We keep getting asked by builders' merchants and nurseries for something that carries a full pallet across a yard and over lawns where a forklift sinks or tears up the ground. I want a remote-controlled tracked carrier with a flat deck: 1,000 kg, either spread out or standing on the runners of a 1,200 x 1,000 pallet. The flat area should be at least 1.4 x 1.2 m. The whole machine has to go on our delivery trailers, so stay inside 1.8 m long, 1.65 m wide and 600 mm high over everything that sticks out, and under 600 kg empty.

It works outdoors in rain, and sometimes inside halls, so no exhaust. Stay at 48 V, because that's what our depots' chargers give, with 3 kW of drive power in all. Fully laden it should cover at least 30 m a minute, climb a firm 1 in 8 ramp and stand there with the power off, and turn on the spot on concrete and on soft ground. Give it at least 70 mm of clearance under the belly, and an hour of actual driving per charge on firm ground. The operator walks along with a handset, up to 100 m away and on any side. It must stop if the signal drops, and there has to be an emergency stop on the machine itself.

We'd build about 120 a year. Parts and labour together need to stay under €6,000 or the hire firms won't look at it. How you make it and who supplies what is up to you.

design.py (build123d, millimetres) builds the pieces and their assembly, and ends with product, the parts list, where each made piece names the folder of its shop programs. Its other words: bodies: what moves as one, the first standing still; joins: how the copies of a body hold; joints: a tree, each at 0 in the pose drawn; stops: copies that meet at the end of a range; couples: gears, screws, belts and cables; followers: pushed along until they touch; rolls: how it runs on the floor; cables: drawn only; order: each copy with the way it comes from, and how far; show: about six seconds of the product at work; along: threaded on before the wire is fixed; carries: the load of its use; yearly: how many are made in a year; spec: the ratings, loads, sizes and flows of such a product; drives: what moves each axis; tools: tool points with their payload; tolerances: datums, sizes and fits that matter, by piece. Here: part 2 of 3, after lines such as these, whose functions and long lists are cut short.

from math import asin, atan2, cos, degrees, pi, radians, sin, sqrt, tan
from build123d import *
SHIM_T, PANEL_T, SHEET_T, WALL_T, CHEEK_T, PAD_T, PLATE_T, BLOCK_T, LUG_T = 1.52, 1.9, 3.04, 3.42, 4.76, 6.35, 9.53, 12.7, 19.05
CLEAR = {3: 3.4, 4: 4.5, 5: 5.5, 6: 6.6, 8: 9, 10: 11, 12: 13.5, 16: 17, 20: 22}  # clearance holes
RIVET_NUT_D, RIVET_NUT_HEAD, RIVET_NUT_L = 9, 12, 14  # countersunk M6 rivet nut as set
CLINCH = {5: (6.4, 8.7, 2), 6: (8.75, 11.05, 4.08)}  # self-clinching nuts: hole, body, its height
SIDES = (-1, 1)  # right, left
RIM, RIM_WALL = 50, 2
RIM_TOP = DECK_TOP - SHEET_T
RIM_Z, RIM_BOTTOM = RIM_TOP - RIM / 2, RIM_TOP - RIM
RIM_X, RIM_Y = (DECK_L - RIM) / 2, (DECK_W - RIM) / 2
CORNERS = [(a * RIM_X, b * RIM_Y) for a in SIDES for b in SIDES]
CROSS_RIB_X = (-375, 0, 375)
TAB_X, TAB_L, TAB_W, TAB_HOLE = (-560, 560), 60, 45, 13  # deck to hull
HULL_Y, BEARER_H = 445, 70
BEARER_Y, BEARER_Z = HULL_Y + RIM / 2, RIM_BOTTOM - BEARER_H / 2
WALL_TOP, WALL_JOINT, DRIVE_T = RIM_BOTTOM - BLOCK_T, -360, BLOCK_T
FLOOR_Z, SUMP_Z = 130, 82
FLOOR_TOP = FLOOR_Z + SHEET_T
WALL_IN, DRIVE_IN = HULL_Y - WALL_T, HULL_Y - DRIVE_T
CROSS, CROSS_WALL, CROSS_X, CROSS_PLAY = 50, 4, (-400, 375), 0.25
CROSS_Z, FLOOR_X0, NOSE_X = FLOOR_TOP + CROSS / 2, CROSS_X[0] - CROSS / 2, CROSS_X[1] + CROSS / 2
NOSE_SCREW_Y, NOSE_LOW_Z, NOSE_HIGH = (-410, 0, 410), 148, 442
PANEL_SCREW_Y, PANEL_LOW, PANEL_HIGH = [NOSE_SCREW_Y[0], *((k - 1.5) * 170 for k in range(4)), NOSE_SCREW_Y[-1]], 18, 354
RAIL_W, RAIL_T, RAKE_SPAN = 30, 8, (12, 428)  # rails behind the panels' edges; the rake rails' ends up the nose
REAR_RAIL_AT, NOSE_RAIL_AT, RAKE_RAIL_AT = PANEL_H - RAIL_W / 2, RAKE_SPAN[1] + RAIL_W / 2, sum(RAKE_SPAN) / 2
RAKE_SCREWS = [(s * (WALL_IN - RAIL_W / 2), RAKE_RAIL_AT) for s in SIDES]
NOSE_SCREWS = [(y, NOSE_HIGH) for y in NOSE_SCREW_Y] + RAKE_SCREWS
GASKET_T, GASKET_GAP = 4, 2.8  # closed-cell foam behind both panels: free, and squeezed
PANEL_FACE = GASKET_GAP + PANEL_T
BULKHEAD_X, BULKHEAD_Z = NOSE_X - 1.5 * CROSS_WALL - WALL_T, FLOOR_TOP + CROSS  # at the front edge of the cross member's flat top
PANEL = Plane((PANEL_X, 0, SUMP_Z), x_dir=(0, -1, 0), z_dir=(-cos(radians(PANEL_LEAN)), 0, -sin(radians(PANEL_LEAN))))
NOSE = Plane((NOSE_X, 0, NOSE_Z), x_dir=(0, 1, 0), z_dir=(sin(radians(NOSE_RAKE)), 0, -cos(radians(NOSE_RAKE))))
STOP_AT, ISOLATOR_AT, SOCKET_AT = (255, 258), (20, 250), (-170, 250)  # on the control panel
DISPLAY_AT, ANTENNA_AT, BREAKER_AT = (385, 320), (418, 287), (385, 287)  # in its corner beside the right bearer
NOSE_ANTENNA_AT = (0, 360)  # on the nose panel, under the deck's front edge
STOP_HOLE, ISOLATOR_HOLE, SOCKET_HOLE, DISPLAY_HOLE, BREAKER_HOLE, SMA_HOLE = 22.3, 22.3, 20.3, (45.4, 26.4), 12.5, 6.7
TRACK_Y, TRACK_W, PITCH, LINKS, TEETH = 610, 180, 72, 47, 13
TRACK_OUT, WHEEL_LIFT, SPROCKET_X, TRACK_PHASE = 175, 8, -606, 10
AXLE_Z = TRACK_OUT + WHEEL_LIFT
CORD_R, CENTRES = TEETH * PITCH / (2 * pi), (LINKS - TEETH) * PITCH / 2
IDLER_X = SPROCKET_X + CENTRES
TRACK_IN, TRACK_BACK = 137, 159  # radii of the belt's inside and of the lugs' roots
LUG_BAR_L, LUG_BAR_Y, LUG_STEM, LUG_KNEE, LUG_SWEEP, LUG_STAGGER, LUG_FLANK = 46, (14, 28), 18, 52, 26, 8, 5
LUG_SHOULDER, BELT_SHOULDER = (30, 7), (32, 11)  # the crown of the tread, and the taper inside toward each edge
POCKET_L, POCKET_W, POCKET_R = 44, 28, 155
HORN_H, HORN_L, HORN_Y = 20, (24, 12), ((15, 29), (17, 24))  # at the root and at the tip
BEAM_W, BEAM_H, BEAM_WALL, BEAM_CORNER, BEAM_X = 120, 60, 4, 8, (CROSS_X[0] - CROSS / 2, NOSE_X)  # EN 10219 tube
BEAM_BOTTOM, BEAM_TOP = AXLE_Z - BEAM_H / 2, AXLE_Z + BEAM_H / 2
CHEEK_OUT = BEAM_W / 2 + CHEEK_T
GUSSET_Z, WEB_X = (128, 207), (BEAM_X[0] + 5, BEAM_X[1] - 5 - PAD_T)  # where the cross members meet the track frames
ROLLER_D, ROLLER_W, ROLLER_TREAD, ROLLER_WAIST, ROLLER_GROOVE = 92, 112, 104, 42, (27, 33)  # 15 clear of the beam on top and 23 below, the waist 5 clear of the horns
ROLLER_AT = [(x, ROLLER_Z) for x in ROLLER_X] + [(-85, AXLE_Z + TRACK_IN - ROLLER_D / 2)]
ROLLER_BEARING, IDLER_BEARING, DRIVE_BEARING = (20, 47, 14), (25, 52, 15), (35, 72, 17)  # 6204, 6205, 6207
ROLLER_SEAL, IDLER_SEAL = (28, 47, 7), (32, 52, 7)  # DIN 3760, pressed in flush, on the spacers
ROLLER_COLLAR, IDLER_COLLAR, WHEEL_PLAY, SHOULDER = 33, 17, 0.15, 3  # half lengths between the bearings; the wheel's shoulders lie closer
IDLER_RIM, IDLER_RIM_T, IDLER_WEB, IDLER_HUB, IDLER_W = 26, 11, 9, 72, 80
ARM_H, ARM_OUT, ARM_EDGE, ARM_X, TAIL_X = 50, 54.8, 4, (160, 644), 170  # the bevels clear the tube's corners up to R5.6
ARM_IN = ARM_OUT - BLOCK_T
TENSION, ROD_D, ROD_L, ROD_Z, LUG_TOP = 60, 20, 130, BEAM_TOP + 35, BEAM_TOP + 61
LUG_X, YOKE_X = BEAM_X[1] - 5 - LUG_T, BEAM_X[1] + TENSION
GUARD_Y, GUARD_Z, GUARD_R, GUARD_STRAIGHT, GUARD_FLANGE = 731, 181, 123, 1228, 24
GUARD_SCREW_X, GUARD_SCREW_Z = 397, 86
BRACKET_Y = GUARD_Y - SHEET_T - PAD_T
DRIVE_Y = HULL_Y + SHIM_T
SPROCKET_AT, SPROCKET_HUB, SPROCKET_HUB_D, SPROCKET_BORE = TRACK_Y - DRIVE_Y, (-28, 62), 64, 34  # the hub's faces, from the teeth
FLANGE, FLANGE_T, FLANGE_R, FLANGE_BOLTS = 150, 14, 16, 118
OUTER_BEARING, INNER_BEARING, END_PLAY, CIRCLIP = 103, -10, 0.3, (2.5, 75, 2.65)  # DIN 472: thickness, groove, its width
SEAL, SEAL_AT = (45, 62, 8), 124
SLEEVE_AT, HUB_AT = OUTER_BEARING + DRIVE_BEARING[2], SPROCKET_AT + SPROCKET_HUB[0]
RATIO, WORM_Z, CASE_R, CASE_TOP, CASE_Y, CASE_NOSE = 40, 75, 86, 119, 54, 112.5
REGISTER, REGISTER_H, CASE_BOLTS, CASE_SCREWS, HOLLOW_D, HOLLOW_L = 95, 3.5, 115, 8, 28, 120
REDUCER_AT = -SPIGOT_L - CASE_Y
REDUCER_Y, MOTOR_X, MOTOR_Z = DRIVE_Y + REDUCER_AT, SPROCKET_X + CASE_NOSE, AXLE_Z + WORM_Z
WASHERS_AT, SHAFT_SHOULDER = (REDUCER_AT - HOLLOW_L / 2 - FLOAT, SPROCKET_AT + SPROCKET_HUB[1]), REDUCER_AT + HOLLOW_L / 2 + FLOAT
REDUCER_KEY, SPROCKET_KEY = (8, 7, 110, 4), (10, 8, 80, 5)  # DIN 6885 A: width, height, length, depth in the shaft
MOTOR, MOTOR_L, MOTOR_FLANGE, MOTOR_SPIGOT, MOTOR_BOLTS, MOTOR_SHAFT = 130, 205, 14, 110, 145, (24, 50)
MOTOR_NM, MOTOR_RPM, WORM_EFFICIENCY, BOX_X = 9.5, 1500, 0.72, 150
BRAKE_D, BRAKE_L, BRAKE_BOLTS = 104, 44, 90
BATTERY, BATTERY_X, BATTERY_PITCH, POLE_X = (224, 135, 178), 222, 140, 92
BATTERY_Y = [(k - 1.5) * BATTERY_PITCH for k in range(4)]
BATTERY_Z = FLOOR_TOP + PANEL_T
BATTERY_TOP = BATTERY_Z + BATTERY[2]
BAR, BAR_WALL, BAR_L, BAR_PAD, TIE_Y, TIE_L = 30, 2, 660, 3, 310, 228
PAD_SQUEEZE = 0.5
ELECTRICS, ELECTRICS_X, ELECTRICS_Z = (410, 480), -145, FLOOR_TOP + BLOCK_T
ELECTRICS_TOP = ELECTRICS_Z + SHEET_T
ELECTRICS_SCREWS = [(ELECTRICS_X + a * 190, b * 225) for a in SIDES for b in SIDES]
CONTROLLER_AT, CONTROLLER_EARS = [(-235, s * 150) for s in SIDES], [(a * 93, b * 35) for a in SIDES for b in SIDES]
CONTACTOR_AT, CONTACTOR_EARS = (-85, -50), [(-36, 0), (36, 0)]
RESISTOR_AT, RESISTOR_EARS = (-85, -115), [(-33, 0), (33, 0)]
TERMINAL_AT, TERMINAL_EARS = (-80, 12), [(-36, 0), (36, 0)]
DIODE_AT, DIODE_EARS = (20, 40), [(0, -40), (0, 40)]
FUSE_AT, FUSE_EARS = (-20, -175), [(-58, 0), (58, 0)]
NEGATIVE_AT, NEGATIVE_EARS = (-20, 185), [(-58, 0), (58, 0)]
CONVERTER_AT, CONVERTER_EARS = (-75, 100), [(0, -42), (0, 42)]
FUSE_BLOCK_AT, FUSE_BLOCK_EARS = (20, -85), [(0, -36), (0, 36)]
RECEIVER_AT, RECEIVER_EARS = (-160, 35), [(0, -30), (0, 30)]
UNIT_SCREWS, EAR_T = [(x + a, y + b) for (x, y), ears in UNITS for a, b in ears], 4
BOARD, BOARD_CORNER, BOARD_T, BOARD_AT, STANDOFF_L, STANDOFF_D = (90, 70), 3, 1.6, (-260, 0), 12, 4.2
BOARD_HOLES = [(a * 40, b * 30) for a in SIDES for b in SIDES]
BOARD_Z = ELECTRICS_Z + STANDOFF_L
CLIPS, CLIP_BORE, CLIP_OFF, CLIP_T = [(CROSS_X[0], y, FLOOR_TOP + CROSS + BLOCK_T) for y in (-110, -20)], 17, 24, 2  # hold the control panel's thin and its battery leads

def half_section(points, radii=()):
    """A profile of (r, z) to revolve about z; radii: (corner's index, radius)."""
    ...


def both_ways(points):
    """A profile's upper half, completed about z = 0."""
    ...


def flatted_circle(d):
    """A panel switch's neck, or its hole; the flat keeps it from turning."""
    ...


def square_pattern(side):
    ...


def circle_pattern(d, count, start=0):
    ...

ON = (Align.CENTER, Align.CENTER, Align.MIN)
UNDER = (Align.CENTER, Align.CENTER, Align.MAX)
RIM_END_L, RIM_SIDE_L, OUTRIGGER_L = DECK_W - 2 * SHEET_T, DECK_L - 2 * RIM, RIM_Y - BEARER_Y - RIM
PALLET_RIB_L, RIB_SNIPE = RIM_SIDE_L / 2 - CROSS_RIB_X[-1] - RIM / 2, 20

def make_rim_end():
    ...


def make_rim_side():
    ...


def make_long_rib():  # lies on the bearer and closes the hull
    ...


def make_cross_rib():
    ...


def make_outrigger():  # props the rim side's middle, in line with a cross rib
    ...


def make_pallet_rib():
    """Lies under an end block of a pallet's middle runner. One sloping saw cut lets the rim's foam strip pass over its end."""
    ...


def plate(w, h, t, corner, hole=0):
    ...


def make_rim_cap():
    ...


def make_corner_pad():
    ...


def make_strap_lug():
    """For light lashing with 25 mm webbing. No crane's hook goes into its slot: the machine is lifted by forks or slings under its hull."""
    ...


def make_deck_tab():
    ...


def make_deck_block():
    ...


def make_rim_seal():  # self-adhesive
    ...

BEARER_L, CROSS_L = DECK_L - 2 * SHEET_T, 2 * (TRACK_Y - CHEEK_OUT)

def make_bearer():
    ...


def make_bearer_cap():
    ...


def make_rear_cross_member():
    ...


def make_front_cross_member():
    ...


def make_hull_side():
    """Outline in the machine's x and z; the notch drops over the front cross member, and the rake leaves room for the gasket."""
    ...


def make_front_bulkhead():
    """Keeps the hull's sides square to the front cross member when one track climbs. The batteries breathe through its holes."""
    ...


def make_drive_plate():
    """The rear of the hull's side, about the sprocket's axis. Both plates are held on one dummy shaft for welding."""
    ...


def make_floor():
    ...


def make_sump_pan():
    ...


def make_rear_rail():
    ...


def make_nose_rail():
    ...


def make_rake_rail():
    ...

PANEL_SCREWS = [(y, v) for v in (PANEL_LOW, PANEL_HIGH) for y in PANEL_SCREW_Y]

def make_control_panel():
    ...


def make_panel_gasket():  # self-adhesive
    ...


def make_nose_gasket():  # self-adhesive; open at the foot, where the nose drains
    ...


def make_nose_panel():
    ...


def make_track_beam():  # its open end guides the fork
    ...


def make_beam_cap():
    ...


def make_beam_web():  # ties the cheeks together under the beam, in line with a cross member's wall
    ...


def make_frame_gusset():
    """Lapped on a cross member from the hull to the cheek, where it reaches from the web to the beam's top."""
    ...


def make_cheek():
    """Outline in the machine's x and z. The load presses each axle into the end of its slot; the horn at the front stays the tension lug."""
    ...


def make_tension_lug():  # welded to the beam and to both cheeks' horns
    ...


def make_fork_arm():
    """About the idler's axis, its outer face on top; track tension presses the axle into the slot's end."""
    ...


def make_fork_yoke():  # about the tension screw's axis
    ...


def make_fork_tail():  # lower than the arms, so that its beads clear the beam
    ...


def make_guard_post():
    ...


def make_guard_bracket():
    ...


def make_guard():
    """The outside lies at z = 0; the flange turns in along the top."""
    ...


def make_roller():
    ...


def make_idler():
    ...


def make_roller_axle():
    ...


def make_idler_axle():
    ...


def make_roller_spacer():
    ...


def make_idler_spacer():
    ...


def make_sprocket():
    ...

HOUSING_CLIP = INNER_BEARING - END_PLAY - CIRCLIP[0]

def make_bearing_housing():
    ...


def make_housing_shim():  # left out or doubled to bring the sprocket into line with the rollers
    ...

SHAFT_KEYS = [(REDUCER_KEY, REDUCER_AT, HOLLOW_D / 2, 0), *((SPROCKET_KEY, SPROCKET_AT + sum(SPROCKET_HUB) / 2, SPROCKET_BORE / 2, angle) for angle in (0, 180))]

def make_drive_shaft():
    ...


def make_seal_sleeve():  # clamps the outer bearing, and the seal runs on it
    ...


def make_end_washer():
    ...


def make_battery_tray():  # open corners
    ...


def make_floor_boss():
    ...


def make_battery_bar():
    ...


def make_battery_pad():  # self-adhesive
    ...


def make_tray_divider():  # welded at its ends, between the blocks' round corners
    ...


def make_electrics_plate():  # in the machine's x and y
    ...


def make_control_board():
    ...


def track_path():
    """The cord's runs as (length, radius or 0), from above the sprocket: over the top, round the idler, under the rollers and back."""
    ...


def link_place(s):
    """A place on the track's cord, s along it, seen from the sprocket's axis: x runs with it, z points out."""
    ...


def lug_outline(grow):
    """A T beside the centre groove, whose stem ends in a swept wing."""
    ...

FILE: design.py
def track_body(radius, shoulder):
    """The belt and all outside it up to a radius, with sloping shoulders."""
    edge = TRACK_W / 2
    half = [(TRACK_IN, edge - BELT_SHOULDER[0]), (TRACK_IN + BELT_SHOULDER[1], edge), (radius - shoulder[1], edge), (radius, edge - shoulder[0])]
    with BuildSketch(Plane.YZ) as section:
        Polygon(*[(y, r - CORD_R) for r, y in both_ways(half)], align=None)
    s = 0
    with BuildPart() as part:
        for length, bend in track_path():
            place, s = link_place(s), s + length
            if bend:
                revolve(place * section.sketch, Axis((0, 0, -bend), (0, 1, 0)).located(place), degrees(length / bend))
            else:
                extrude(place * section.sketch, amount=length, dir=Plane(place).x_dir)
    return part.part


def make_track():
    inside, top, pitch = TRACK_IN - CORD_R, TRACK_OUT - CORD_R, sum(length for length, _ in track_path()) / LINKS
    with BuildPart() as lug:
        loft([Pos(0, 0, 0.5) * lug_outline(1.5 * LUG_FLANK), Pos(0, 0, top + 1) * lug_outline(0)], ruled=True)
    with BuildPart() as horn:
        for length, (y0, y1), z in zip(HORN_L, HORN_Y, (inside + 1, inside - HORN_H)):
            with BuildSketch(Plane.XY.offset(z)), Locations((0, (y0 + y1) / 2)):
                Rectangle(length, y1 - y0)
        loft()
    cores = [link_place(TRACK_PHASE + k * pitch) * Rot(0, 0, turn) for k in range(LINKS) for turn in (0, 180)]
    pockets = [link_place(TRACK_PHASE + (k + 0.5) * pitch) * Pos(0, 0, POCKET_R - CORD_R) for k in range(LINKS)]
    with BuildPart() as part:
        add(track_body(TRACK_BACK, (1, 1)))
        add([place * lug.part for place in cores])
        add(track_body(TRACK_OUT, LUG_SHOULDER), mode=Mode.INTERSECT)
        add([place * horn.part for place in cores])
        with Locations(pockets):
            Box(POCKET_L, POCKET_W, POCKET_R - TRACK_IN + 3, align=UNDER, mode=Mode.SUBTRACT)
    return part.part


WORM_D, WHEEL_D, WHEEL_W, HOLLOW_OUT, JOURNAL, WORM_NOSE = 30, 119, 26, 45, 40, (35, 20)


def make_reducer():
    """About its hollow shaft, which lies along y; the motor flange faces +x."""
    worm_axis = Plane.YZ.offset(-CASE_R).shift_origin((-CASE_R, 0, WORM_Z))
    with BuildPart() as part:
        for r, y in ((CASE_R - 6, 38), (70, CASE_Y), (REGISTER / 2, CASE_Y + REGISTER_H)):
            Cylinder(r, 2 * y, rotation=(90, 0, 0))
        with Locations(worm_axis):
            Cylinder(36, CASE_R + CASE_NOSE - 12, align=ON)
        with Locations([(x, 0, z) for x in (15 - CASE_R, CASE_R - 15) for z in (22 - CASE_R, CASE_TOP - 22)]):
            Box(30, 2 * CASE_Y - 4, 44)  # feet
        with Locations([(0, y, (CASE_TOP - CASE_R) / 2) for y in (-28, -14, 0, 14, 28)]):
            Box(2 * CASE_R - 6, 4, CASE_TOP + CASE_R - 6)  # cooling ribs
        with Locations((0, 0, CASE_TOP - 12)):
            Cylinder(10, 20, align=ON)  # breather
        with BuildSketch(worm_axis.offset(CASE_R + CASE_NOSE)):
            RectangleRounded(MOTOR, MOTOR, 14)
            Circle(MOTOR_SPIGOT / 2, mode=Mode.SUBTRACT)
        extrude(amount=-5)
        with BuildSketch(worm_axis.offset(CASE_R + CASE_NOSE - 5)):
            RectangleRounded(MOTOR, MOTOR, 14)
        extrude(amount=-11)
        Cylinder(WHEEL_D / 2 + 8, WHEEL_W + 24, rotation=(90, 0, 0), mode=Mode.SUBTRACT)
        Cylinder(HOLLOW_OUT / 2 + 0.05, HOLLOW_L, rotation=(90, 0, 0), mode=Mode.SUBTRACT)
        with Locations(worm_axis.offset(10)):
            Cylinder(JOURNAL / 2 + 0.05, CASE_R + CASE_NOSE - 10 - WORM_NOSE[1] + 0.1, align=ON, mode=Mode.SUBTRACT)
            Cylinder(WORM_NOSE[0] / 2 + 0.05, CASE_R + CASE_NOSE, align=ON, mode=Mode.SUBTRACT)
        with Locations([Plane.XZ.offset(s * CASE_Y) for s in SIDES]), Locations(circle_pattern(CASE_BOLTS, CASE_SCREWS)):
            Cylinder(8 / 2, 2 * 16, mode=Mode.SUBTRACT)
        with Locations(worm_axis.offset(CASE_R + CASE_NOSE)), Locations(circle_pattern(MOTOR_BOLTS, 4, 45)):
            Cylinder(8 / 2, 2 * 16, mode=Mode.SUBTRACT)
    return part.part


def make_reducer_wheel():
    with BuildPart() as part:
        Cylinder(HOLLOW_OUT / 2, HOLLOW_L)
        Cylinder(WHEEL_D / 2, WHEEL_W)
        Cylinder(HOLLOW_OUT / 2 + 8, WHEEL_W + 23.8)
        Hole(HOLLOW_D / 2)
        Box(HOLLOW_D / 2 + 3.3, REDUCER_KEY[0], HOLLOW_L, align=(Align.MIN, Align.CENTER, Align.CENTER), mode=Mode.SUBTRACT)
    return part.part


def make_reducer_worm():
    """Along z, from the motor's face."""
    d, length = MOTOR_SHAFT
    with BuildPart() as part:
        revolve(half_section([(0, 10.1 - CASE_R - CASE_NOSE), (JOURNAL / 2, 10.1 - CASE_R - CASE_NOSE), (JOURNAL / 2, -CASE_NOSE - 48), (WORM_D / 2, -CASE_NOSE - 48), (WORM_D / 2, 48 - CASE_NOSE),
                              (JOURNAL / 2, 48 - CASE_NOSE), (JOURNAL / 2, -WORM_NOSE[1]), (WORM_NOSE[0] / 2, -WORM_NOSE[1]), (WORM_NOSE[0] / 2, -6), (d / 2, -6), (d / 2, -length - 3), (0, -length - 3)]), Axis.Z)
        Box(d / 2 + 3.3, 8, length, align=(Align.MIN, Align.CENTER, Align.MAX), mode=Mode.SUBTRACT)
    return part.part


ROTOR_D, ROTOR_Z, TAIL_D, BOX = 70, (40, 165), 20, (70, 60, 32)


def make_motor():
    """Along z from its flange; the terminal box stands on +y."""
    with BuildPart() as part:
        with BuildSketch():
            RectangleRounded(MOTOR, MOTOR, 14)
            with Locations(circle_pattern(MOTOR_BOLTS, 4, 45)):
                Circle(CLEAR[8] / 2, mode=Mode.SUBTRACT)
        extrude(amount=MOTOR_FLANGE)
        Cylinder(MOTOR_SPIGOT / 2, 4, align=UNDER)
        with BuildSketch(Plane.XY.offset(MOTOR_FLANGE)):
            Circle(MOTOR / 2 - 6)
            with PolarLocations(0, 2, 0, 180), GridLocations(12, 0, 7, 1):
                Rectangle(4, MOTOR - 4)  # fins
        extrude(amount=MOTOR_L - MOTOR_FLANGE)
        with Locations((0, MOTOR / 2 - 12, BOX_X)):
            Box(BOX[1], BOX[2] + 12, BOX[0], align=(Align.CENTER, Align.MIN, Align.CENTER))
        revolve(half_section([(0, -4), (15.05, -4), (15.05, ROTOR_Z[0] - 10), (ROTOR_D / 2 + 0.7, ROTOR_Z[0] - 10), (ROTOR_D / 2 + 0.7, ROTOR_Z[1] + 10), (15.05, ROTOR_Z[1] + 10), (15.05, MOTOR_L), (0, MOTOR_L)]), Axis.Z, mode=Mode.SUBTRACT)
        with Locations([(x, y, MOTOR_L) for x, y in circle_pattern(BRAKE_BOLTS, 3, 30)]):
            Hole(5 / 2, 15)
    return part.part


def make_motor_rotor():
    d, length = MOTOR_SHAFT
    with BuildPart() as part:
        revolve(half_section([(0, -length), (d / 2, -length), (d / 2, -4), (15, -4), (15, ROTOR_Z[0] - 9.9), (20, ROTOR_Z[0] - 9.9), (20, ROTOR_Z[0]), (ROTOR_D / 2, ROTOR_Z[0]), (ROTOR_D / 2, ROTOR_Z[1]), (20, ROTOR_Z[1]),
                              (20, ROTOR_Z[1] + 9.9), (15, ROTOR_Z[1] + 9.9), (15, MOTOR_L + 0.1), (TAIL_D / 2, MOTOR_L + 0.1), (TAIL_D / 2, MOTOR_L + 20), (0, MOTOR_L + 20)]), Axis.Z)
        with Locations((0, 0, 4 - length)):
            Box(d / 2 + 3, 8, length - 12, align=(Align.MIN, Align.CENTER, Align.MIN))  # key
        with Locations((0, 0, MOTOR_L + 1)):
            Box(TAIL_D / 2 + 2.5, 6, 16, align=(Align.MIN, Align.CENTER, Align.MIN))  # key
    return part.part


def make_brake():
    with BuildPart() as part:
        revolve(half_section([(39, 0), (BRAKE_D / 2, 0), (BRAKE_D / 2, BRAKE_L), (16, BRAKE_L), (16, 20.2), (22, 20.2), (22, 9.2), (39, 9.2)]), Axis.Z)
        with Locations(circle_pattern(BRAKE_BOLTS, 3, 30)):
            Hole(CLEAR[5] / 2)
    return part.part


def make_brake_disc():
    with BuildPart() as part:
        revolve(half_section([(TAIL_D / 2, 0.1), (38, 0.1), (38, 9), (20, 9), (20, 20), (TAIL_D / 2, 20)]), Axis.Z)
        Box(TAIL_D / 2 + 2.8, 6, 40, align=(Align.MIN, Align.CENTER, Align.CENTER), mode=Mode.SUBTRACT)
    return part.part


# ---------------------------------------------------------------- bought: electrics
def unit_body(size, ears, studs=(), stud=(8, 14), corner=4):
    """A case on a foot with screw holes, and terminal studs on its top."""
    reach = [2 * max(abs(e[k]) for e in ears) + 16 for k in (0, 1)]
    with BuildPart() as part:
        with BuildSketch():
            RectangleRounded(*reach, 4)
            with Locations(ears):
                Circle(CLEAR[5] / 2, mode=Mode.SUBTRACT)
        extrude(amount=EAR_T)
        with BuildSketch():
            RectangleRounded(size[0], size[1], corner)
        extrude(amount=size[2])
        for x, y in studs:
            with Locations((x, y, size[2])):
                Cylinder(stud[0] / 2, stud[1], align=ON)
            with BuildSketch(Plane.XY.offset(size[2])), Locations((x, y)):
                RegularPolygon(0.8 * stud[0], 6, major_radius=False)
            extrude(amount=stud[1] / 2)
    return part.part


CONTROLLER, CONTROLLER_STUDS = (170, 104, 48), {name: (66 - 26 * k, 0) for k, name in enumerate(("B+", "B-", "U", "V", "W"))}
CONTROLLER_PLUGS, PLUG_H = {"hall": (-68, 0), "brake": (-68, 24), "signal": (-68, -24), "enable": (-46, 30)}, 8
CONTACTOR, CONTACTOR_STUDS, CONTACTOR_COIL = (54, 54, 72), [(0, -14), (0, 14)], (-19, 0)
RESISTOR, RESISTOR_STUDS = (50, 16, 16), [(-18, 0), (18, 0)]
TERMINAL, TERMINAL_STUDS = (58, 20, 14), [(20 * k, 0) for k in (-1, 0, 1)]
DIODE, DIODE_STUDS = (22, 64, 26), [(0, -18), (0, 18)]
FUSE, FUSE_STUDS = (96, 32, 22), [(31, 0), (-31, 0)]
NEGATIVE, NEGATIVE_STUDS = (96, 28, 16), [(36 - 24 * k, 0) for k in range(4)]
CONVERTER, CONVERTER_STUDS = (74, 64, 32), [(26, -16), (26, 16), (-26, 0)]
FUSE_BLOCK, FUSE_BLOCK_STUDS = (24, 52, 24), [(0, -18), (0, 18)]
RECEIVER, RECEIVER_STUDS = (28, 42, 15), [(0, -12), (0, 12), (0, 2)]
BIG_STUD, SMALL_STUD = (8, 14), (4, 8)


def make_controller():
    with BuildPart() as part:
        add(unit_body(CONTROLLER, CONTROLLER_EARS, CONTROLLER_STUDS.values(), (6, BIG_STUD[1])))
        with Locations([(x, y, CONTROLLER[2]) for x, y in CONTROLLER_PLUGS.values()]):
            Box(12, 18, PLUG_H, align=ON)  # keyed sockets
        with Locations([(0, s * CONTROLLER[1] / 2, z) for s in SIDES for z in (12, 20, 28, 36)]):
            Box(CONTROLLER[0], 12, 4, mode=Mode.SUBTRACT)  # cooling grooves
    return part.part


def make_contactor():
    with BuildPart() as part:
        add(unit_body(CONTACTOR, CONTACTOR_EARS, CONTACTOR_STUDS, corner=22))
        with Locations((*CONTACTOR_COIL, CONTACTOR[2])):
            Box(8, 12, PLUG_H, align=ON)
    return part.part


def make_precharge_resistor():
    return unit_body(RESISTOR, RESISTOR_EARS, RESISTOR_STUDS, SMALL_STUD, 2)


def make_stop_terminal():
    with BuildPart() as part:
        add(unit_body(TERMINAL, TERMINAL_EARS, TERMINAL_STUDS, SMALL_STUD))
        with Locations((0, 0, TERMINAL[2])):
            Box(TERMINAL[0] - 6, 10, 1.5, align=ON)
    return part.part


def make_charging_diode():
    return unit_body(DIODE, DIODE_EARS, DIODE_STUDS, SMALL_STUD, 2)


def make_main_fuse():
    with BuildPart() as part:
        add(unit_body(FUSE, FUSE_EARS, FUSE_STUDS))
        with Locations((0, 0, FUSE[2])):
            Box(32, 22, 10, align=ON)
    return part.part


def make_negative_post():
    with BuildPart() as part:
        add(unit_body(NEGATIVE, NEGATIVE_EARS, NEGATIVE_STUDS))
        with Locations((0, 0, NEGATIVE[2])):
            Box(NEGATIVE[0] - 6, 18, 3, align=ON)
    return part.part


def make_converter():
    with BuildPart() as part:
        add(unit_body(CONVERTER, CONVERTER_EARS, CONVERTER_STUDS, SMALL_STUD))
        with Locations((0, 0, CONVERTER[2])), GridLocations(8, 0, 5, 1):
            Box(4, CONVERTER[1], 16, mode=Mode.SUBTRACT)
    return part.part


def make_fuse_block():
    with BuildPart() as part:
        add(unit_body(FUSE_BLOCK, FUSE_BLOCK_EARS, FUSE_BLOCK_STUDS, SMALL_STUD))
        with Locations((0, 0, FUSE_BLOCK[2])):
            Box(5, 19, 12, align=ON)
    return part.part


def make_receiver():
    return unit_body(RECEIVER, RECEIVER_EARS, RECEIVER_STUDS, SMALL_STUD, 2)


POLE_H, HANDLE, HANDLE_X = 10, (116, 34), 55


def make_battery():
    """Its plus pole is at -x."""
    with BuildPart() as part:
        with BuildSketch():
            RectangleRounded(BATTERY[0] - 1, BATTERY[1] - 1, 5)
        extrude(amount=BATTERY[2] - 22)
        chamfer(faces().sort_by(Axis.Z)[0].edges(), 2)
        with BuildSketch(Plane.XY.offset(BATTERY[2] - 22)):
            RectangleRounded(BATTERY[0], BATTERY[1], 6)
        extrude(amount=22)
        with Locations([(s * POLE_X, 0, BATTERY[2]) for s in SIDES]):
            Cylinder(10, POLE_H / 2, align=ON)
            Cylinder(5, POLE_H, align=ON)
        with BuildSketch(Plane.YZ.offset(-HANDLE_X)) as handle, Locations((0, BATTERY[2])):  # a carrying handle on each side of the clamp bar
            Rectangle(*HANDLE, align=(Align.CENTER, Align.MIN))
            Rectangle(HANDLE[0] - 16, HANDLE[1] - 7, align=(Align.CENTER, Align.MIN), mode=Mode.SUBTRACT)
        extrude(amount=8, both=True)
        extrude(Pos(2 * HANDLE_X, 0, 0) * handle.sketch, amount=8, both=True)
    return part.part


# Panel fittings: the panel's outer face is z = 0
STOP_DEPTH, DISPLAY_DEPTH, SOCKET_DEPTH, ANTENNA_DEPTH, BREAKER_DEPTH = 50, 22, 20, 16, 36
ISOLATOR, ISOLATOR_NECK, ISOLATOR_STUDS, ISOLATOR_NUT = (60, 48, 40), 22, [(-14, 0), (14, 0)], (36, 5)
SMA_D, SMA_PITCH, SMA_NECK, SMA_GRIP, SMA_NUT = 6.35, 25.4 / 36, 11, 4, (8, 2)  # SMA bulkhead socket, 1/4-36; the antenna screws on by SMA_GRIP
ANTENNA, ANTENNA_FOOT = (10, 32), SMA_NECK - SMA_GRIP - PANEL_T  # it stands wholly outside the steel hull, with the panel as its ground plane


def make_stop_button():
    with BuildPart() as part:
        revolve(half_section([(0, -14), (11, -14), (11, 0), (16, 0), (16, 8), (13, 10), (0, 10)]), Axis.Z)
        with Locations((0, 0, -12)):
            Box(15, 15, STOP_DEPTH - 12, align=UNDER)
    return part.part


def make_stop_stem():
    with BuildPart() as part:
        with Locations((0, 0, 10)):
            Cylinder(8, 10, align=ON)  # short, so that the head stays inside the deck's edge
    return part.part


def make_stop_head():
    with BuildPart() as part:
        revolve(half_section([(0, 20), (12, 20), (12, 34), (20, 36), (20, 41), (14, 45), (0, 46)], [(4, 3)]), Axis.Z)
    return part.part


def make_isolator():
    """Its neck comes through the panel from behind. The key comes out when off, and so locks the machine."""
    with BuildPart() as part:
        with Locations((0, 0, ISOLATOR_NUT[1] + 1)):
            Box(6, 19, 14, align=ON)
            fillet(edges().filter_by(Axis.X).group_by(Axis.Z)[-1], 4)
            Cylinder(7, 3, align=ON)
        with BuildSketch(Plane.XY.offset(-PANEL_T)):
            RectangleRounded(ISOLATOR[0], ISOLATOR[1], 10)
        extrude(amount=-ISOLATOR[2])
        extrude(Pos(0, 0, -PANEL_T) * flatted_circle(ISOLATOR_NECK), amount=PANEL_T + ISOLATOR_NUT[1] + 1)
        with Locations([(x, y, -PANEL_T - ISOLATOR[2]) for x, y in ISOLATOR_STUDS]):
            Cylinder(BIG_STUD[0] / 2, BIG_STUD[1], align=UNDER)
            Cylinder(BIG_STUD[0], BIG_STUD[1] / 2, align=UNDER)
    return part.part


def make_isolator_nut():
    side, h = ISOLATOR_NUT
    return plate(side, side, h, 6, ISOLATOR_NECK)


def make_control_breaker():
    """Its neck comes through the panel from behind."""
    with BuildPart() as part:
        with Locations((0, 0, -PANEL_T)):
            Box(18, 26, BREAKER_DEPTH - PANEL_T, align=UNDER)
            Cylinder(6, PANEL_T + 7, align=ON)
            Cylinder(4, PANEL_T + 12, align=ON)
    return part.part


def make_charge_display():
    w, h = DISPLAY_HOLE[0] - 0.4, DISPLAY_HOLE[1] - 0.4
    with BuildPart() as part:
        Box(w + 5, h + 5, 3, align=ON)
        Box(w, h, DISPLAY_DEPTH, align=UNDER)
        with Locations((0, 0, 3)):
            Box(w - 6, h - 6, 1, align=UNDER, mode=Mode.SUBTRACT)
        with BuildSketch(Plane.XZ):  # spring catches
            Polygon((-w / 2, -12), (w / 2, -12), (w / 2 + 0.8, -PANEL_T), (-w / 2 - 0.8, -PANEL_T), align=None)
        extrude(amount=4, both=True)
    return part.part


def make_charging_socket():
    with BuildPart() as part:
        revolve(half_section([(0, -SOCKET_DEPTH), (8, -SOCKET_DEPTH), (8, -12), (10, -12), (10, 0), (14, 0), (14, 3), (10, 3), (10, 6), (12, 6), (12, 18), (10.5, 20), (3, 20), (3, 25), (0, 25)]), Axis.Z)
    return part.part


def make_sma_socket():
    """Its neck comes through the panel from behind; the receiver's coaxial lead is crimped on its tail."""
    across, h = SMA_NUT
    with BuildPart() as part:
        with BuildSketch(Plane.XY.offset(-PANEL_T)):
            RegularPolygon(across / 2 + 1.5, 6, major_radius=False)
        extrude(amount=-h)
        with Locations((0, 0, -PANEL_T)):
            Cylinder(SMA_D / 2, SMA_NECK, align=ON)
            Cylinder(2.5, ANTENNA_DEPTH - PANEL_T, align=UNDER)
    return part.part


def make_antenna():
    """From the mouth of its SMA plug."""
    r, length = ANTENNA[0] / 2, ANTENNA[1]
    with BuildPart() as part:
        revolve(half_section([(0, SMA_GRIP), (SMA_D / 2, SMA_GRIP), (SMA_D / 2, 0), (r, 0), (r, 2 * SMA_GRIP), (r - 1, length), (0, length)], [(5, 3)]), Axis.Z)
    return part.part


def make_panel_nut(d, across, h):
    with BuildPart() as part:
        with BuildSketch():
            RegularPolygon(across / 2, 6, major_radius=False)
            Circle(d / 2, mode=Mode.SUBTRACT)
        extrude(amount=h)
    return part.part


HANDSET, STICK_PAD, STICK_PAD_Y, STICK_PITCH, STICK_SUNK = (96, 200, 36), (62, 62, 14), -42, 36, 3
HANDSET_GROOVES = [-78 + 12 * k for k in range(3)]


def make_handset():
    """It lies on its back, with the sticks toward the notch for its strap."""
    with BuildPart() as part:
        with BuildSketch():
            RectangleRounded(HANDSET[0], HANDSET[1], 18)
            with Locations((0, -HANDSET[1] / 2 - 6)):
                Circle(20, mode=Mode.SUBTRACT)
            fillet(vertices().sort_by_distance((0, -HANDSET[1] / 2, 0))[:2], 8)
        extrude(amount=HANDSET[2])
        fillet([e for f in faces().filter_by(Plane.XY) for e in f.edges()], 4)
        with BuildSketch(Plane.XY.offset(HANDSET[2])), Locations((0, STICK_PAD_Y)):
            RectangleRounded(*STICK_PAD)
        extrude(amount=-STICK_SUNK, mode=Mode.SUBTRACT)
        with Locations([(s * HANDSET[0] / 2, y) for s in SIDES for y in HANDSET_GROOVES]):
            Cylinder(2.5, HANDSET[2], align=ON, mode=Mode.SUBTRACT)
        with Locations((0, 7 - HANDSET[1] / 2, HANDSET[2] / 2)):
            Cylinder(2.5, 40, rotation=(0, 90, 0))  # the strap's pin
    return part.part


def make_handset_sticks():
    with BuildPart() as part:
        with BuildSketch():
            RectangleRounded(*STICK_PAD)
        extrude(amount=STICK_SUNK + 2)
        with Locations([(s * STICK_PITCH / 2, 10, STICK_SUNK + 2) for s in SIDES]):
            Cone(11, 6, 4, align=ON)
            Cylinder(2.5, 10, align=ON)
            with Locations((0, 0, 8)):
                Cylinder(4, 9, align=ON)
    return part.part


# ---------------------------------------------------------------- standard parts
ACROSS = {8: 13, 10: 16, 12: 18, 16: 24, 20: 30}
NUT_H, LOCK_NUT_H = {8: 6.8, 20: 18}, {8: 9.2, 16: 19.6}
WASHERS = {6: (6.4, 12, 1.6), 8: (8.4, 16, 1.6), 10: (10.5, 20, 2), 12: (13, 24, 2.5), 16: (17, 30, 3), 20: (21, 37, 3)}


def make_cap_screw(d, length):
    head, key = {5: (8.5, 4), 6: (10, 5), 8: (13, 6), 10: (16, 8)}[d]
    with BuildPart() as part:
        Cylinder(head / 2, d, align=ON)
        chamfer(edges().sort_by(Axis.Z)[-1], d / 12)
        Cylinder(d / 2, length, align=UNDER)
        with BuildSketch(Plane.XY.offset(d)):
            RegularPolygon(key / 2, 6, major_radius=False)
        extrude(amount=-0.55 * d, mode=Mode.SUBTRACT)
    return part.part


def make_pan_screw(d, length):
    head, h = {3: (5.6, 2.4), 6: (12, 4.6)}[d]
    with BuildPart() as part:
        Cylinder(head / 2, h, align=ON)
        fillet(edges().sort_by(Axis.Z)[-1], 0.55 * h)
        Cylinder(d / 2, length, align=UNDER)
        with Locations((0, 0, h)), PolarLocations(0, 2, 0, 180):
            Box(d, d / 5, h, mode=Mode.SUBTRACT)
    return part.part


def hexagon(d, h):
    r = ACROSS[d] / 2
    with BuildPart() as part:
        with BuildSketch():
            RegularPolygon(r, 6, major_radius=False)
        extrude(amount=h)
        revolve(half_section([(0, 0), (0.98 * r, 0), (1.2 * r, 0.14 * r), (1.2 * r, h - 0.14 * r), (0.98 * r, h), (0, h)]), Axis.Z, mode=Mode.INTERSECT)
    return part.part


def make_hex_bolt(d, length):
    with BuildPart() as part:
        add(hexagon(d, {10: 6.4, 12: 7.5, 20: 12.5}[d]))
        Cylinder(d / 2, length, align=UNDER)
    return part.part


def make_nut(d, h, collar=0.0):
    with BuildPart() as part:
        add(hexagon(d, h))
        if collar:
            Cylinder(0.45 * ACROSS[d], collar, align=ON)
        Hole(d / 2)
    return part.part


def make_ring(bore, outside, width):
    with BuildPart() as part:
        Cylinder(outside / 2, width, align=ON)
        Hole(bore / 2)
    return part.part


def make_rivet_nut(grip):
    """As set in a wall of thickness grip, whose face is z = 0; the thread lies behind the bulge."""
    r, head, thread = RIVET_NUT_D / 2, RIVET_NUT_HEAD / 2, -grip - 2
    with BuildPart() as part:
        revolve(half_section([(3.5, 0), (head, 0), (r, r - head), (r, -grip), (head, -grip), (head, -grip - 1.5), (r, -grip - 1.5), (r, -RIVET_NUT_L), (3, -RIVET_NUT_L), (3, thread), (3.5, thread)]), Axis.Z)
    return part.part


def make_clinch_nut(d):
    hole, body, h = CLINCH[d]
    with BuildPart() as part:
        Cylinder(body / 2, h, align=ON)
        Cylinder(hole / 2, 0.9, align=UNDER)
        Hole(d / 2)
    return part.part


def make_cable_clip():
    """About its screw; the leads pass along x."""
    outside = CLIP_BORE / 2 + CLIP_T
    with BuildPart() as part:
        with BuildSketch(Plane.YZ):
            with Locations((-10, 0)):
                Rectangle(CLIP_OFF + 10, CLIP_T, align=Align.MIN)
            with Locations((CLIP_OFF, outside)):
                Circle(outside)
                Circle(CLIP_BORE / 2, mode=Mode.SUBTRACT)
        extrude(amount=10, both=True)
        Hole(8.4 / 2)
    return part.part


def make_rod(d, length):
    with BuildPart() as part:
        Cylinder(d / 2, length, align=UNDER)
    return part.part


def raceway(bearing):
    """The inner ring's outside radius, and the depth of its groove."""
    bore, outside, _ = bearing
    return (bore + 0.32 * (outside - bore)) / 2, 0.06 * (outside - bore)


def make_inner_ring(bearing):
    (bore, _, width), (r, deep) = bearing, raceway(bearing)
    with BuildPart() as part:
        revolve(half_section([(bore / 2, 0), (r, 0), (r, width / 2 - deep), (r - deep, width / 2), (r, width / 2 + deep), (r, width), (bore / 2, width)]), Axis.Z)
    return part.part


def make_outer_ring(bearing):
    (bore, outside, width), (r, deep) = bearing, raceway(bearing)
    seal, ring = r + 0.05, (bore + outside) / 2 - r
    with BuildPart() as part:
        revolve(half_section([(ring, 0), (outside / 2, 0), (outside / 2, width), (ring, width), (ring, width - 0.3), (seal, width - 0.3), (seal, width / 2 + deep), (seal - deep, width / 2),
                              (seal, width / 2 - deep), (seal, 0.3), (ring, 0.3)]), Axis.Z)
    return part.part


def make_circlip(bore):
    thickness, groove, _ = CIRCLIP
    with BuildPart() as part:
        with BuildSketch():
            Circle(groove / 2)
            Circle(groove / 2 - 0.085 * bore, mode=Mode.SUBTRACT)
            with Locations([(groove / 2 - 4.5, s * 7) for s in SIDES]):
                Circle(3.2)
                Circle(1.25, mode=Mode.SUBTRACT)
            Rectangle(groove, 8, align=(Align.MIN, Align.CENTER), mode=Mode.SUBTRACT)
        extrude(amount=thickness)
    return part.part


def make_lip_seal(size):
    lip, outside, width = size[0] / 2, size[1] / 2, size[2]
    with BuildPart() as part:
        revolve(half_section([(outside, 0), (outside, width), (lip + 1, width), (lip, width / 2), (lip, 2), (lip + 2.5, 2), (lip + 2.5, width - 2), (outside - 2, width - 2), (outside - 2, 0)]), Axis.Z)
    return part.part


def make_key(key):
    """Its underside is x = 0, its length along z."""
    w, h, length, _ = key
    with BuildPart() as part:
        with BuildSketch(Plane.YZ):
            SlotOverall(length, w, rotation=90)
        extrude(amount=h)
    return part.part


# ---------------------------------------------------------------- places
def facing(x, y, z, way, x_dir=(1, 0, 0)):
    """A place whose z points along way."""
    return Location(Plane((x, y, z), x_dir=x_dir, z_dir=way))


def upright(x, y, z):
    """For a plate drawn in the machine's x and z; its thickness runs toward -y."""
    return facing(x, y, z, (0, -1, 0))


def athwart(x, y, z, way=1):
    """A place whose z lies along the machine, and whose y points up."""
    return facing(x, y, z, (way, 0, 0), (0, way, 0))


def wall(y, s, t):
    """The y at which to stand an upright plate whose inner face is y out on side s."""
    return s * y + (t if s > 0 else 0)


def on_housing(s, z, u=0.0, v=0.0):
    return facing(SPROCKET_X + u, s * (DRIVE_Y + z), AXLE_Z + v, (0, s, 0))


TOOTH_ANGLE = (TRACK_PHASE + PITCH / 2) / CORD_R  # a tooth stands in a pocket of the track


def on_shaft(s, z, way=1):
    return facing(SPROCKET_X, s * (DRIVE_Y + z), AXLE_Z, (0, s * way, 0), (sin(TOOTH_ANGLE), 0, cos(TOOTH_ANGLE)))


def on_motor(s, z=0.0, u=0.0, v=0.0):
    return athwart(MOTOR_X + z, s * REDUCER_Y + u, MOTOR_Z + v)


def on_panel(u, v, z=PANEL_FACE):
    return Location(PANEL) * Pos(u, v, z)


def on_nose(u, v, z):
    return Location(NOSE) * Pos(u, v, z)


def in_keyway(s, key, at, r, angle):
    return on_shaft(s, at) * Rot(0, 0, angle) * Pos(r - key[3], 0, 0)


def on_cross_member(a, s):
    """On the outer face of the rear or front cross member, at its end on side s: x points to the hull, y up."""
    return athwart(BEAM_X[a > 0] + (a + s) * PAD_T / 2, s * CROSS_L / 2, CROSS_Z, -s)


def both_ends(wheels, z):
    """On each wheel's axis, z out from its middle: the -y end, then the +y end."""
    return [facing(x, y + e * z, h, (0, e, 0)) for x, y, h in wheels for e in SIDES]


ROLLERS = [(x, s * TRACK_Y, z) for s in SIDES for x, z in ROLLER_AT]
IDLERS = [(IDLER_X, s * TRACK_Y, AXLE_Z) for s in SIDES]
GUARD_POSTS = [(a * GUARD_SCREW_X, s) for s in SIDES for a in SIDES]
GUARD_SCREWS = [facing(x, s * GUARD_Y, GUARD_Z + e * GUARD_SCREW_Z, (0, s, 0)) for x, s in GUARD_POSTS for e in SIDES]
TABS = [(x, s * (HULL_Y - TAB_W / 2)) for s in SIDES for x in TAB_X]
TIES = [(BATTERY_X, s * TIE_Y) for s in SIDES]
ACROSS_HULL = Rot(0, 0, 90)
BAR_TOP = BATTERY_TOP - PAD_SQUEEZE + BAR_PAD + BAR
ANTENNAS = [on_panel(*ANTENNA_AT), on_nose(*NOSE_ANTENNA_AT, PANEL_T)]  # on each panel's outer face

if __name__ == "__main__":
    rim_end, rim_side, long_rib, cross_rib, rim_cap = make_rim_end(), make_rim_side(), make_long_rib(), make_cross_rib(), make_rim_cap()
    corner_pad, deck_tab, deck_block, bearer, bearer_cap = make_corner_pad(), make_deck_tab(), make_deck_block(), make_bearer(), make_bearer_cap()

    drive_plate, floor_boss, beam, beam_cap, cheek = make_drive_plate(), make_floor_boss(), make_track_beam(), make_beam_cap(), make_cheek()
    hull_side, rake_rail, web, gusset, divider, outrigger = make_hull_side(), make_rake_rail(), make_beam_web(), make_frame_gusset(), make_tray_divider(), make_outrigger()
    lug, arm, yoke, tail = make_tension_lug(), make_fork_arm(), make_fork_yoke(), make_fork_tail()
    post, bracket, guard, track = make_guard_post(), make_guard_bracket(), make_guard(), make_track()
    roller, roller_axle, idler, idler_axle = make_roller(), make_roller_axle(), make_idler(), make_idler_axle()
    roller_spacer, idler_spacer, shim, rim_seal, clip = make_roller_spacer(), make_idler_spacer(), make_housing_shim(), make_rim_seal(), make_cable_clip()
    housing, shaft, sprocket, sleeve, end_washer = make_bearing_housing(), make_drive_shaft(), make_sprocket(), make_seal_sleeve(), make_end_washer()
    reducer, wheel, worm, motor, rotor = make_reducer(), make_reducer_wheel(), make_reducer_worm(), make_motor(), make_motor_rotor()
    brake, brake_disc, battery, controller = make_brake(), make_brake_disc(), make_battery(), make_controller()
    inner, outer = ({b: make(b) for b in (ROLLER_BEARING, IDLER_BEARING, DRIVE_BEARING)} for make in (make_inner_ring, make_outer_ring))
    seal, circlip = {size: make_lip_seal(size) for size in (ROLLER_SEAL, IDLER_SEAL, SEAL)}, make_circlip(DRIVE_BEARING[1])
    washer = {d: make_ring(*sizes) for d, sizes in WASHERS.items()}
    lock_nut, bar_nut, tie_nut = make_nut(16, 14.8, LOCK_NUT_H[16]), make_nut(8, NUT_H[8], LOCK_NUT_H[8]), make_nut(8, NUT_H[8])
    tension_nut, tension_screw, tie_rod = make_nut(ROD_D, NUT_H[ROD_D]), make_hex_bolt(ROD_D, ROD_L), make_rod(8, TIE_L)
    cap_m5, brake_screw, cap_m6, guard_screw = (make_cap_screw(*size) for size in ((5, 10), (5, 55), (6, 20), (6, 12)))
    motor_screw, reducer_screw, plate_screw, clip_screw = (make_cap_screw(8, length) for length in (30, 55, 16, 12))
    pan_m3, pan_m6, nose_screw, bolt_m10, bolt_m12 = make_pan_screw(3, 6), make_pan_screw(6, 12), make_pan_screw(6, 16), make_hex_bolt(10, 25), make_hex_bolt(12, 30)
    clinch_nut, deck_nut, nose_nut = {d: make_clinch_nut(d) for d in CLINCH}, make_rivet_nut(RIM_WALL), make_rivet_nut(CROSS_WALL)
    reducer_key, sprocket_key, standoff = make_key(REDUCER_KEY), make_key(SPROCKET_KEY), make_ring(3, STANDOFF_D, STANDOFF_L)
    pallet_rib, strap_lug, sma_socket, sma_nut, antenna = make_pallet_rib(), make_strap_lug(), make_sma_socket(), make_panel_nut(SMA_D, *SMA_NUT), make_antenna()

    assembly = Compound(children=[
        Pos(0, 0, FLOOR_Z) * make_floor(),  # Floor-1
        Pos(CROSS_X[0], 0, CROSS_Z) * ACROSS_HULL * Rot(-90, 0, 0) * make_rear_cross_member(),  # Rear cross member-1
        Pos(CROSS_X[1], 0, CROSS_Z) * ACROSS_HULL * make_front_cross_member(),  # Front cross member-1
        *[upright(0, wall(WALL_IN, s, WALL_T), 0) * hull_side for s in SIDES],  # Hull side
        *[upright(SPROCKET_X, wall(DRIVE_IN, s, DRIVE_T), AXLE_Z) * drive_plate for s in SIDES],  # Drive plate
        athwart(BULKHEAD_X, 0, BULKHEAD_Z) * make_front_bulkhead(),  # Front bulkhead-1
        Location() * make_sump_pan(),  # Sump pan-1
        on_panel(0, REAR_RAIL_AT, -RAIL_T / 2) * make_rear_rail(),  # Rear rail-1
        on_nose(0, NOSE_RAIL_AT, -GASKET_GAP - RAIL_T / 2) * make_nose_rail(),  # Nose rail-1
        *[on_nose(u, v, -GASKET_GAP - RAIL_T / 2) * Rot(0, 0, 90) * rake_rail for u, v in RAKE_SCREWS],  # Rake rail
        Pos(BATTERY_X, 0, FLOOR_TOP) * make_battery_tray(),  # Battery tray-1
        *[upright(BATTERY_X, y + (BATTERY_PITCH + PANEL_T) / 2, BATTERY_Z) * divider for y in BATTERY_Y[:-1]],  # Tray divider
        *[Pos(x, y, FLOOR_TOP) * floor_boss for x, y in ELECTRICS_SCREWS + TIES],  # Floor boss
        *[Pos(x, y, z - BLOCK_T) * floor_boss for x, y, z in CLIPS],  # Floor boss
        *[on_panel(u, PANEL_LOW, -SHEET_T) * Rot(180, 0, 0) * clinch_nut[6] for u in PANEL_SCREW_Y],  # Sump nut
        *[athwart(NOSE_X, y, NOSE_LOW_Z) * nose_nut for y in NOSE_SCREW_Y],  # Nose rivet nut
        *[Pos(0, s * BEARER_Y, BEARER_Z) * bearer for s in SIDES],  # Bearer
        *[athwart(a * BEARER_L / 2, s * BEARER_Y, BEARER_Z, a) * bearer_cap for s in SIDES for a in SIDES],  # Bearer cap
        *[Pos(x, y, WALL_TOP) * deck_block for x, y in TABS],  # Deck block
        *[Pos(sum(BEAM_X) / 2, s * TRACK_Y, AXLE_Z) * beam for s in SIDES],  # Track beam
        *[athwart(BEAM_X[0], s * TRACK_Y, AXLE_Z, -1) * beam_cap for s in SIDES],  # Beam cap
        *[upright(0, s * TRACK_Y + wall(BEAM_W / 2, e * s, CHEEK_T), 0) * cheek for s in SIDES for e in SIDES],  # Cheek
        *[athwart(x, s * TRACK_Y, (GUSSET_Z[0] + BEAM_BOTTOM) / 2) * web for s in SIDES for x in WEB_X],  # Beam web
        *[on_cross_member(a, s) * gusset for s in SIDES for a in SIDES],  # Frame gusset
        *[athwart(LUG_X, s * TRACK_Y, ROD_Z) * lug for s in SIDES],  # Tension lug
        *[facing(x, s * (TRACK_Y + CHEEK_OUT), GUARD_Z, (0, s, 0)) * post for x, s in GUARD_POSTS],  # Guard post
        *[facing(x, s * BRACKET_Y, GUARD_Z, (0, s, 0)) * bracket for x, s in GUARD_POSTS],  # Guard bracket

        *[upright(*at) * roller for at in ROLLERS],  # Roller
        *[upright(*at) * roller_axle for at in ROLLERS],  # Roller axle
        *[at * inner[ROLLER_BEARING] for at in both_ends(ROLLERS, ROLLER_COLLAR)],  # Roller bearing inner ring
        *[at * outer[ROLLER_BEARING] for at in both_ends(ROLLERS, ROLLER_COLLAR)],  # Roller bearing outer ring
        *[at * seal[ROLLER_SEAL] for at in both_ends(ROLLERS, ROLLER_W / 2 - ROLLER_SEAL[2])],  # Roller seal
        *[at * roller_spacer for at in both_ends(ROLLERS, ROLLER_COLLAR + ROLLER_BEARING[2])],  # Roller spacer
        *[at * washer[16] for at in both_ends(ROLLERS, CHEEK_OUT) + both_ends(IDLERS, ARM_OUT)],  # Axle washer
        *[at * Pos(0, 0, WASHERS[16][2]) * lock_nut for at in both_ends(ROLLERS, CHEEK_OUT) + both_ends(IDLERS, ARM_OUT)],  # Axle nut

        *[at * arm for at in both_ends(IDLERS, ARM_IN)],  # Fork arm
        *[athwart(YOKE_X, s * TRACK_Y, ROD_Z) * yoke for s in SIDES],  # Fork yoke
        *[athwart(TAIL_X, s * TRACK_Y, AXLE_Z) * tail for s in SIDES],  # Fork tail
        *[athwart(YOKE_X - ROD_L, s * TRACK_Y, ROD_Z, -1) * tension_screw for s in SIDES],  # Tension screw
        *[athwart(LUG_X, s * TRACK_Y, ROD_Z, -1) * tension_nut for s in SIDES],  # Tension lock nut
        *[upright(*at) * idler for at in IDLERS],  # Idler
        *[upright(*at) * idler_axle for at in IDLERS],  # Idler axle
        *[at * inner[IDLER_BEARING] for at in both_ends(IDLERS, IDLER_COLLAR)],  # Idler bearing inner ring
        *[at * outer[IDLER_BEARING] for at in both_ends(IDLERS, IDLER_COLLAR)],  # Idler bearing outer ring
        *[at * seal[IDLER_SEAL] for at in both_ends(IDLERS, IDLER_W / 2 - IDLER_SEAL[2])],  # Idler seal
        *[at * idler_spacer for at in both_ends(IDLERS, IDLER_COLLAR + IDLER_BEARING[2])],  # Idler spacer

        *[on_housing(s, -SHIM_T) * shim for s in SIDES],  # Housing shim
        *[on_housing(s, 0) * housing for s in SIDES],  # Bearing housing
        *[on_housing(s, FLANGE_T, u, v) * washer[12] for s in SIDES for u, v in square_pattern(FLANGE_BOLTS)],  # Housing washer
        *[on_housing(s, FLANGE_T + WASHERS[12][2], u, v) * bolt_m12 for s in SIDES for u, v in square_pattern(FLANGE_BOLTS)],  # Housing bolt with thread lock
        *[on_shaft(s, 0) * shaft for s in SIDES],  # Drive shaft
        *[on_shaft(s, z) * inner[DRIVE_BEARING] for s in SIDES for z in (INNER_BEARING, OUTER_BEARING)],  # Drive bearing inner ring
        *[on_shaft(s, z) * outer[DRIVE_BEARING] for s in SIDES for z in (INNER_BEARING, OUTER_BEARING)],  # Drive bearing outer ring
        *[on_housing(s, HOUSING_CLIP) * circlip for s in SIDES],  # Drive circlip
        *[on_housing(s, SEAL_AT) * seal[SEAL] for s in SIDES],  # Shaft seal
        *[on_shaft(s, SLEEVE_AT) * sleeve for s in SIDES],  # Seal sleeve
        *[in_keyway(s, *SHAFT_KEYS[0]) * reducer_key for s in SIDES],  # Reducer key
        *[in_keyway(s, *key) * sprocket_key for s in SIDES for key in SHAFT_KEYS[1:]],  # Sprocket key
        *[on_shaft(s, SPROCKET_AT) * sprocket for s in SIDES],  # Sprocket
        *[on_shaft(s, z, e) * end_washer for s in SIDES for z, e in zip(WASHERS_AT, SIDES)],  # End washer
        *[on_shaft(s, z + e * PLATE_T, e) * bolt_m12 for s in SIDES for z, e in zip(WASHERS_AT, SIDES)],  # End bolt with thread lock
        *[Pos(SPROCKET_X, s * REDUCER_Y, AXLE_Z) * reducer for s in SIDES],  # Reducer
        *[on_shaft(s, REDUCER_AT) * wheel for s in SIDES],  # Reducer wheel
        *[on_motor(s) * worm for s in SIDES],  # Reducer worm
        *[on_housing(s, FLANGE_T, u, v) * reducer_screw for s in SIDES for u, v in circle_pattern(CASE_BOLTS, CASE_SCREWS)],  # Reducer screw with thread lock
        *[on_motor(s) * motor for s in SIDES],  # Motor
        *[on_motor(s) * rotor for s in SIDES],  # Motor rotor
        *[on_motor(s, MOTOR_FLANGE, u, v) * motor_screw for s in SIDES for u, v in circle_pattern(MOTOR_BOLTS, 4, 45)],  # Motor screw with thread lock
        *[on_motor(s, MOTOR_L) * brake for s in SIDES],  # Brake
        *[on_motor(s, MOTOR_L) * brake_disc for s in SIDES],  # Brake disc
        *[on_motor(s, MOTOR_L + BRAKE_L, u, v) * brake_screw for s in SIDES for u, v in circle_pattern(BRAKE_BOLTS, 3, 30)],  # Brake screw with thread lock
        *[Pos(SPROCKET_X, s * TRACK_Y, AXLE_Z) * track for s in SIDES],  # Track
        *[facing(0, s * GUARD_Y, GUARD_Z, (0, s, 0), (-s, 0, 0)) * guard for s in SIDES],  # Guard
        *[at * washer[6] for at in GUARD_SCREWS],  # Guard washer
        *[at * Pos(0, 0, WASHERS[6][2]) * guard_screw for at in GUARD_SCREWS],  # Guard screw with thread lock

        Pos(0, 0, ELECTRICS_Z) * make_electrics_plate(),  # Electrics plate-1
        *[Pos(x, y, ELECTRICS_Z) * Rot(180, 0, 0) * clinch_nut[5] for x, y in UNIT_SCREWS],  # Unit nut
        *[Pos(x, y, ELECTRICS_TOP) * washer[8] for x, y in ELECTRICS_SCREWS],  # Plate washer
        *[Pos(x, y, ELECTRICS_TOP + WASHERS[8][2]) * plate_screw for x, y in ELECTRICS_SCREWS],  # Plate screw with thread lock
        *[Pos(*at) * clip for at in CLIPS],  # Cable clip
        *[Pos(x, y, z + CLIP_T) * clip_screw for x, y, z in CLIPS],  # Clip screw with thread lock
        *[Pos(*at, ELECTRICS_TOP) * controller for at in CONTROLLER_AT],  # Motor controller
        Pos(*CONTACTOR_AT, ELECTRICS_TOP) * make_contactor(),  # Contactor-1
        Pos(*RESISTOR_AT, ELECTRICS_TOP) * make_precharge_resistor(),  # Precharge resistor-1
        Pos(*TERMINAL_AT, ELECTRICS_TOP) * make_stop_terminal(),  # Terminal block-1
        Pos(*DIODE_AT, ELECTRICS_TOP) * make_charging_diode(),  # Charging diode-1
        Pos(*FUSE_AT, ELECTRICS_TOP) * make_main_fuse(),  # Main fuse-1
        Pos(*NEGATIVE_AT, ELECTRICS_TOP) * make_negative_post(),  # Negative bus-1
        Pos(*CONVERTER_AT, ELECTRICS_TOP) * make_converter(),  # Converter-1
        Pos(*FUSE_BLOCK_AT, ELECTRICS_TOP) * make_fuse_block(),  # Fuse block-1
        Pos(*RECEIVER_AT, ELECTRICS_TOP) * make_receiver(),  # Receiver-1
        *[Pos(x, y, ELECTRICS_TOP + EAR_T) * cap_m5 for x, y in UNIT_SCREWS],  # Unit screw with nylon patch
        *[Pos(*BOARD_AT, ELECTRICS_Z) * Pos(x, y) * standoff for x, y in BOARD_HOLES],  # Board stand-off
        Pos(*BOARD_AT, BOARD_Z) * make_control_board(),  # Control board-1
        *[Pos(*BOARD_AT, BOARD_Z + BOARD_T) * Pos(x, y) * pan_m3 for x, y in BOARD_HOLES],  # Board screw with nylon patch
        *[Pos(BATTERY_X, y, BATTERY_Z) * Rot(0, 0, 180 * k) * battery for k, y in enumerate(BATTERY_Y)],  # Battery
        *[Pos(x, y, FLOOR_TOP + TIE_L + 1) * tie_rod for x, y in TIES],  # Tie rod
        *[Pos(x, y, FLOOR_TOP + BLOCK_T) * tie_nut for x, y in TIES],  # Tie rod jam nut
        Pos(BATTERY_X, 0, BATTERY_TOP - PAD_SQUEEZE) * ACROSS_HULL * make_battery_pad(),  # Battery pad-1
        Pos(BATTERY_X, 0, BAR_TOP - BAR / 2) * ACROSS_HULL * make_battery_bar(),  # Battery bar-1
        *[Pos(x, y, BAR_TOP) * washer[8] for x, y in TIES],  # Bar washer
        *[Pos(x, y, BAR_TOP + WASHERS[8][2]) * bar_nut for x, y in TIES],  # Bar nut

        Location(PANEL) * make_panel_gasket(),  # Panel gasket-1
        on_panel(0, 0, GASKET_GAP) * make_control_panel(),  # Control panel-1
        on_panel(*STOP_AT) * make_stop_button(),  # Stop button-1
        on_panel(*STOP_AT) * make_stop_stem(),  # Stop button stem-1
        on_panel(*STOP_AT) * make_stop_head(),  # Stop button head-1
        on_panel(*STOP_AT, GASKET_GAP - 6) * make_panel_nut(22, 28, 6),  # Stop button nut-1
        on_panel(*ISOLATOR_AT) * make_isolator(),  # Isolator-1
        on_panel(*ISOLATOR_AT) * make_isolator_nut(),  # Isolator nut-1
        on_panel(*DISPLAY_AT) * make_charge_display(),  # Charge display-1
        on_panel(*SOCKET_AT) * make_charging_socket(),  # Charging socket-1
        on_panel(*SOCKET_AT, GASKET_GAP - 4) * make_panel_nut(20, 25, 4),  # Socket nut-1
        *[at * sma_socket for at in ANTENNAS],  # SMA socket
        *[at * sma_nut for at in ANTENNAS],  # SMA nut
        *[at * Pos(0, 0, ANTENNA_FOOT) * antenna for at in ANTENNAS],  # Antenna
        on_panel(*BREAKER_AT) * make_control_breaker(),  # Control breaker-1
        on_panel(*BREAKER_AT) * make_panel_nut(12, 17, 4),  # Panel nut-1
        on_nose(0, 0, -GASKET_GAP) * make_nose_gasket(),  # Nose gasket-1
        Location() * make_nose_panel(),  # Nose panel-1
        *[on_panel(u, v) * pan_m6 for u, v in PANEL_SCREWS],  # Panel screw with thread lock
        *[on_nose(u, v, PANEL_T) * pan_m6 for u, v in NOSE_SCREWS],  # Panel screw with thread lock
        *[athwart(NOSE_X + PANEL_T, y, NOSE_LOW_Z) * nose_screw for y in NOSE_SCREW_Y],  # Nose screw with thread lock

        *[Pos(a * RIM_X, 0, RIM_Z) * ACROSS_HULL * rim_end for a in SIDES],  # Rim end
        *[Pos(0, s * RIM_Y, RIM_Z) * rim_side for s in SIDES],  # Rim side
        *[Pos(0, s * BEARER_Y, RIM_Z) * Rot(-90 * s, 0, 0) * long_rib for s in SIDES],  # Long rib
        *[Pos(x, 0, RIM_Z) * ACROSS_HULL * cross_rib for x in CROSS_RIB_X],  # Cross rib
        *[Pos(CROSS_RIB_X[1], s * (BEARER_Y + RIM_Y) / 2, RIM_Z) * ACROSS_HULL * outrigger for s in SIDES],  # Outrigger
        *[Pos(a * (RIM_SIDE_L - PALLET_RIB_L) / 2, 0, RIM_Z) * Rot(0, 0, 90 - 90 * a) * pallet_rib for a in SIDES],  # Pallet rib
        *[facing(a * RIM_X, s * RIM_END_L / 2, RIM_Z, (0, s, 0)) * rim_cap for a in SIDES for s in SIDES],  # Rim cap
        *[Pos(x, y, RIM_TOP) * corner_pad for x, y in CORNERS],  # Corner pad
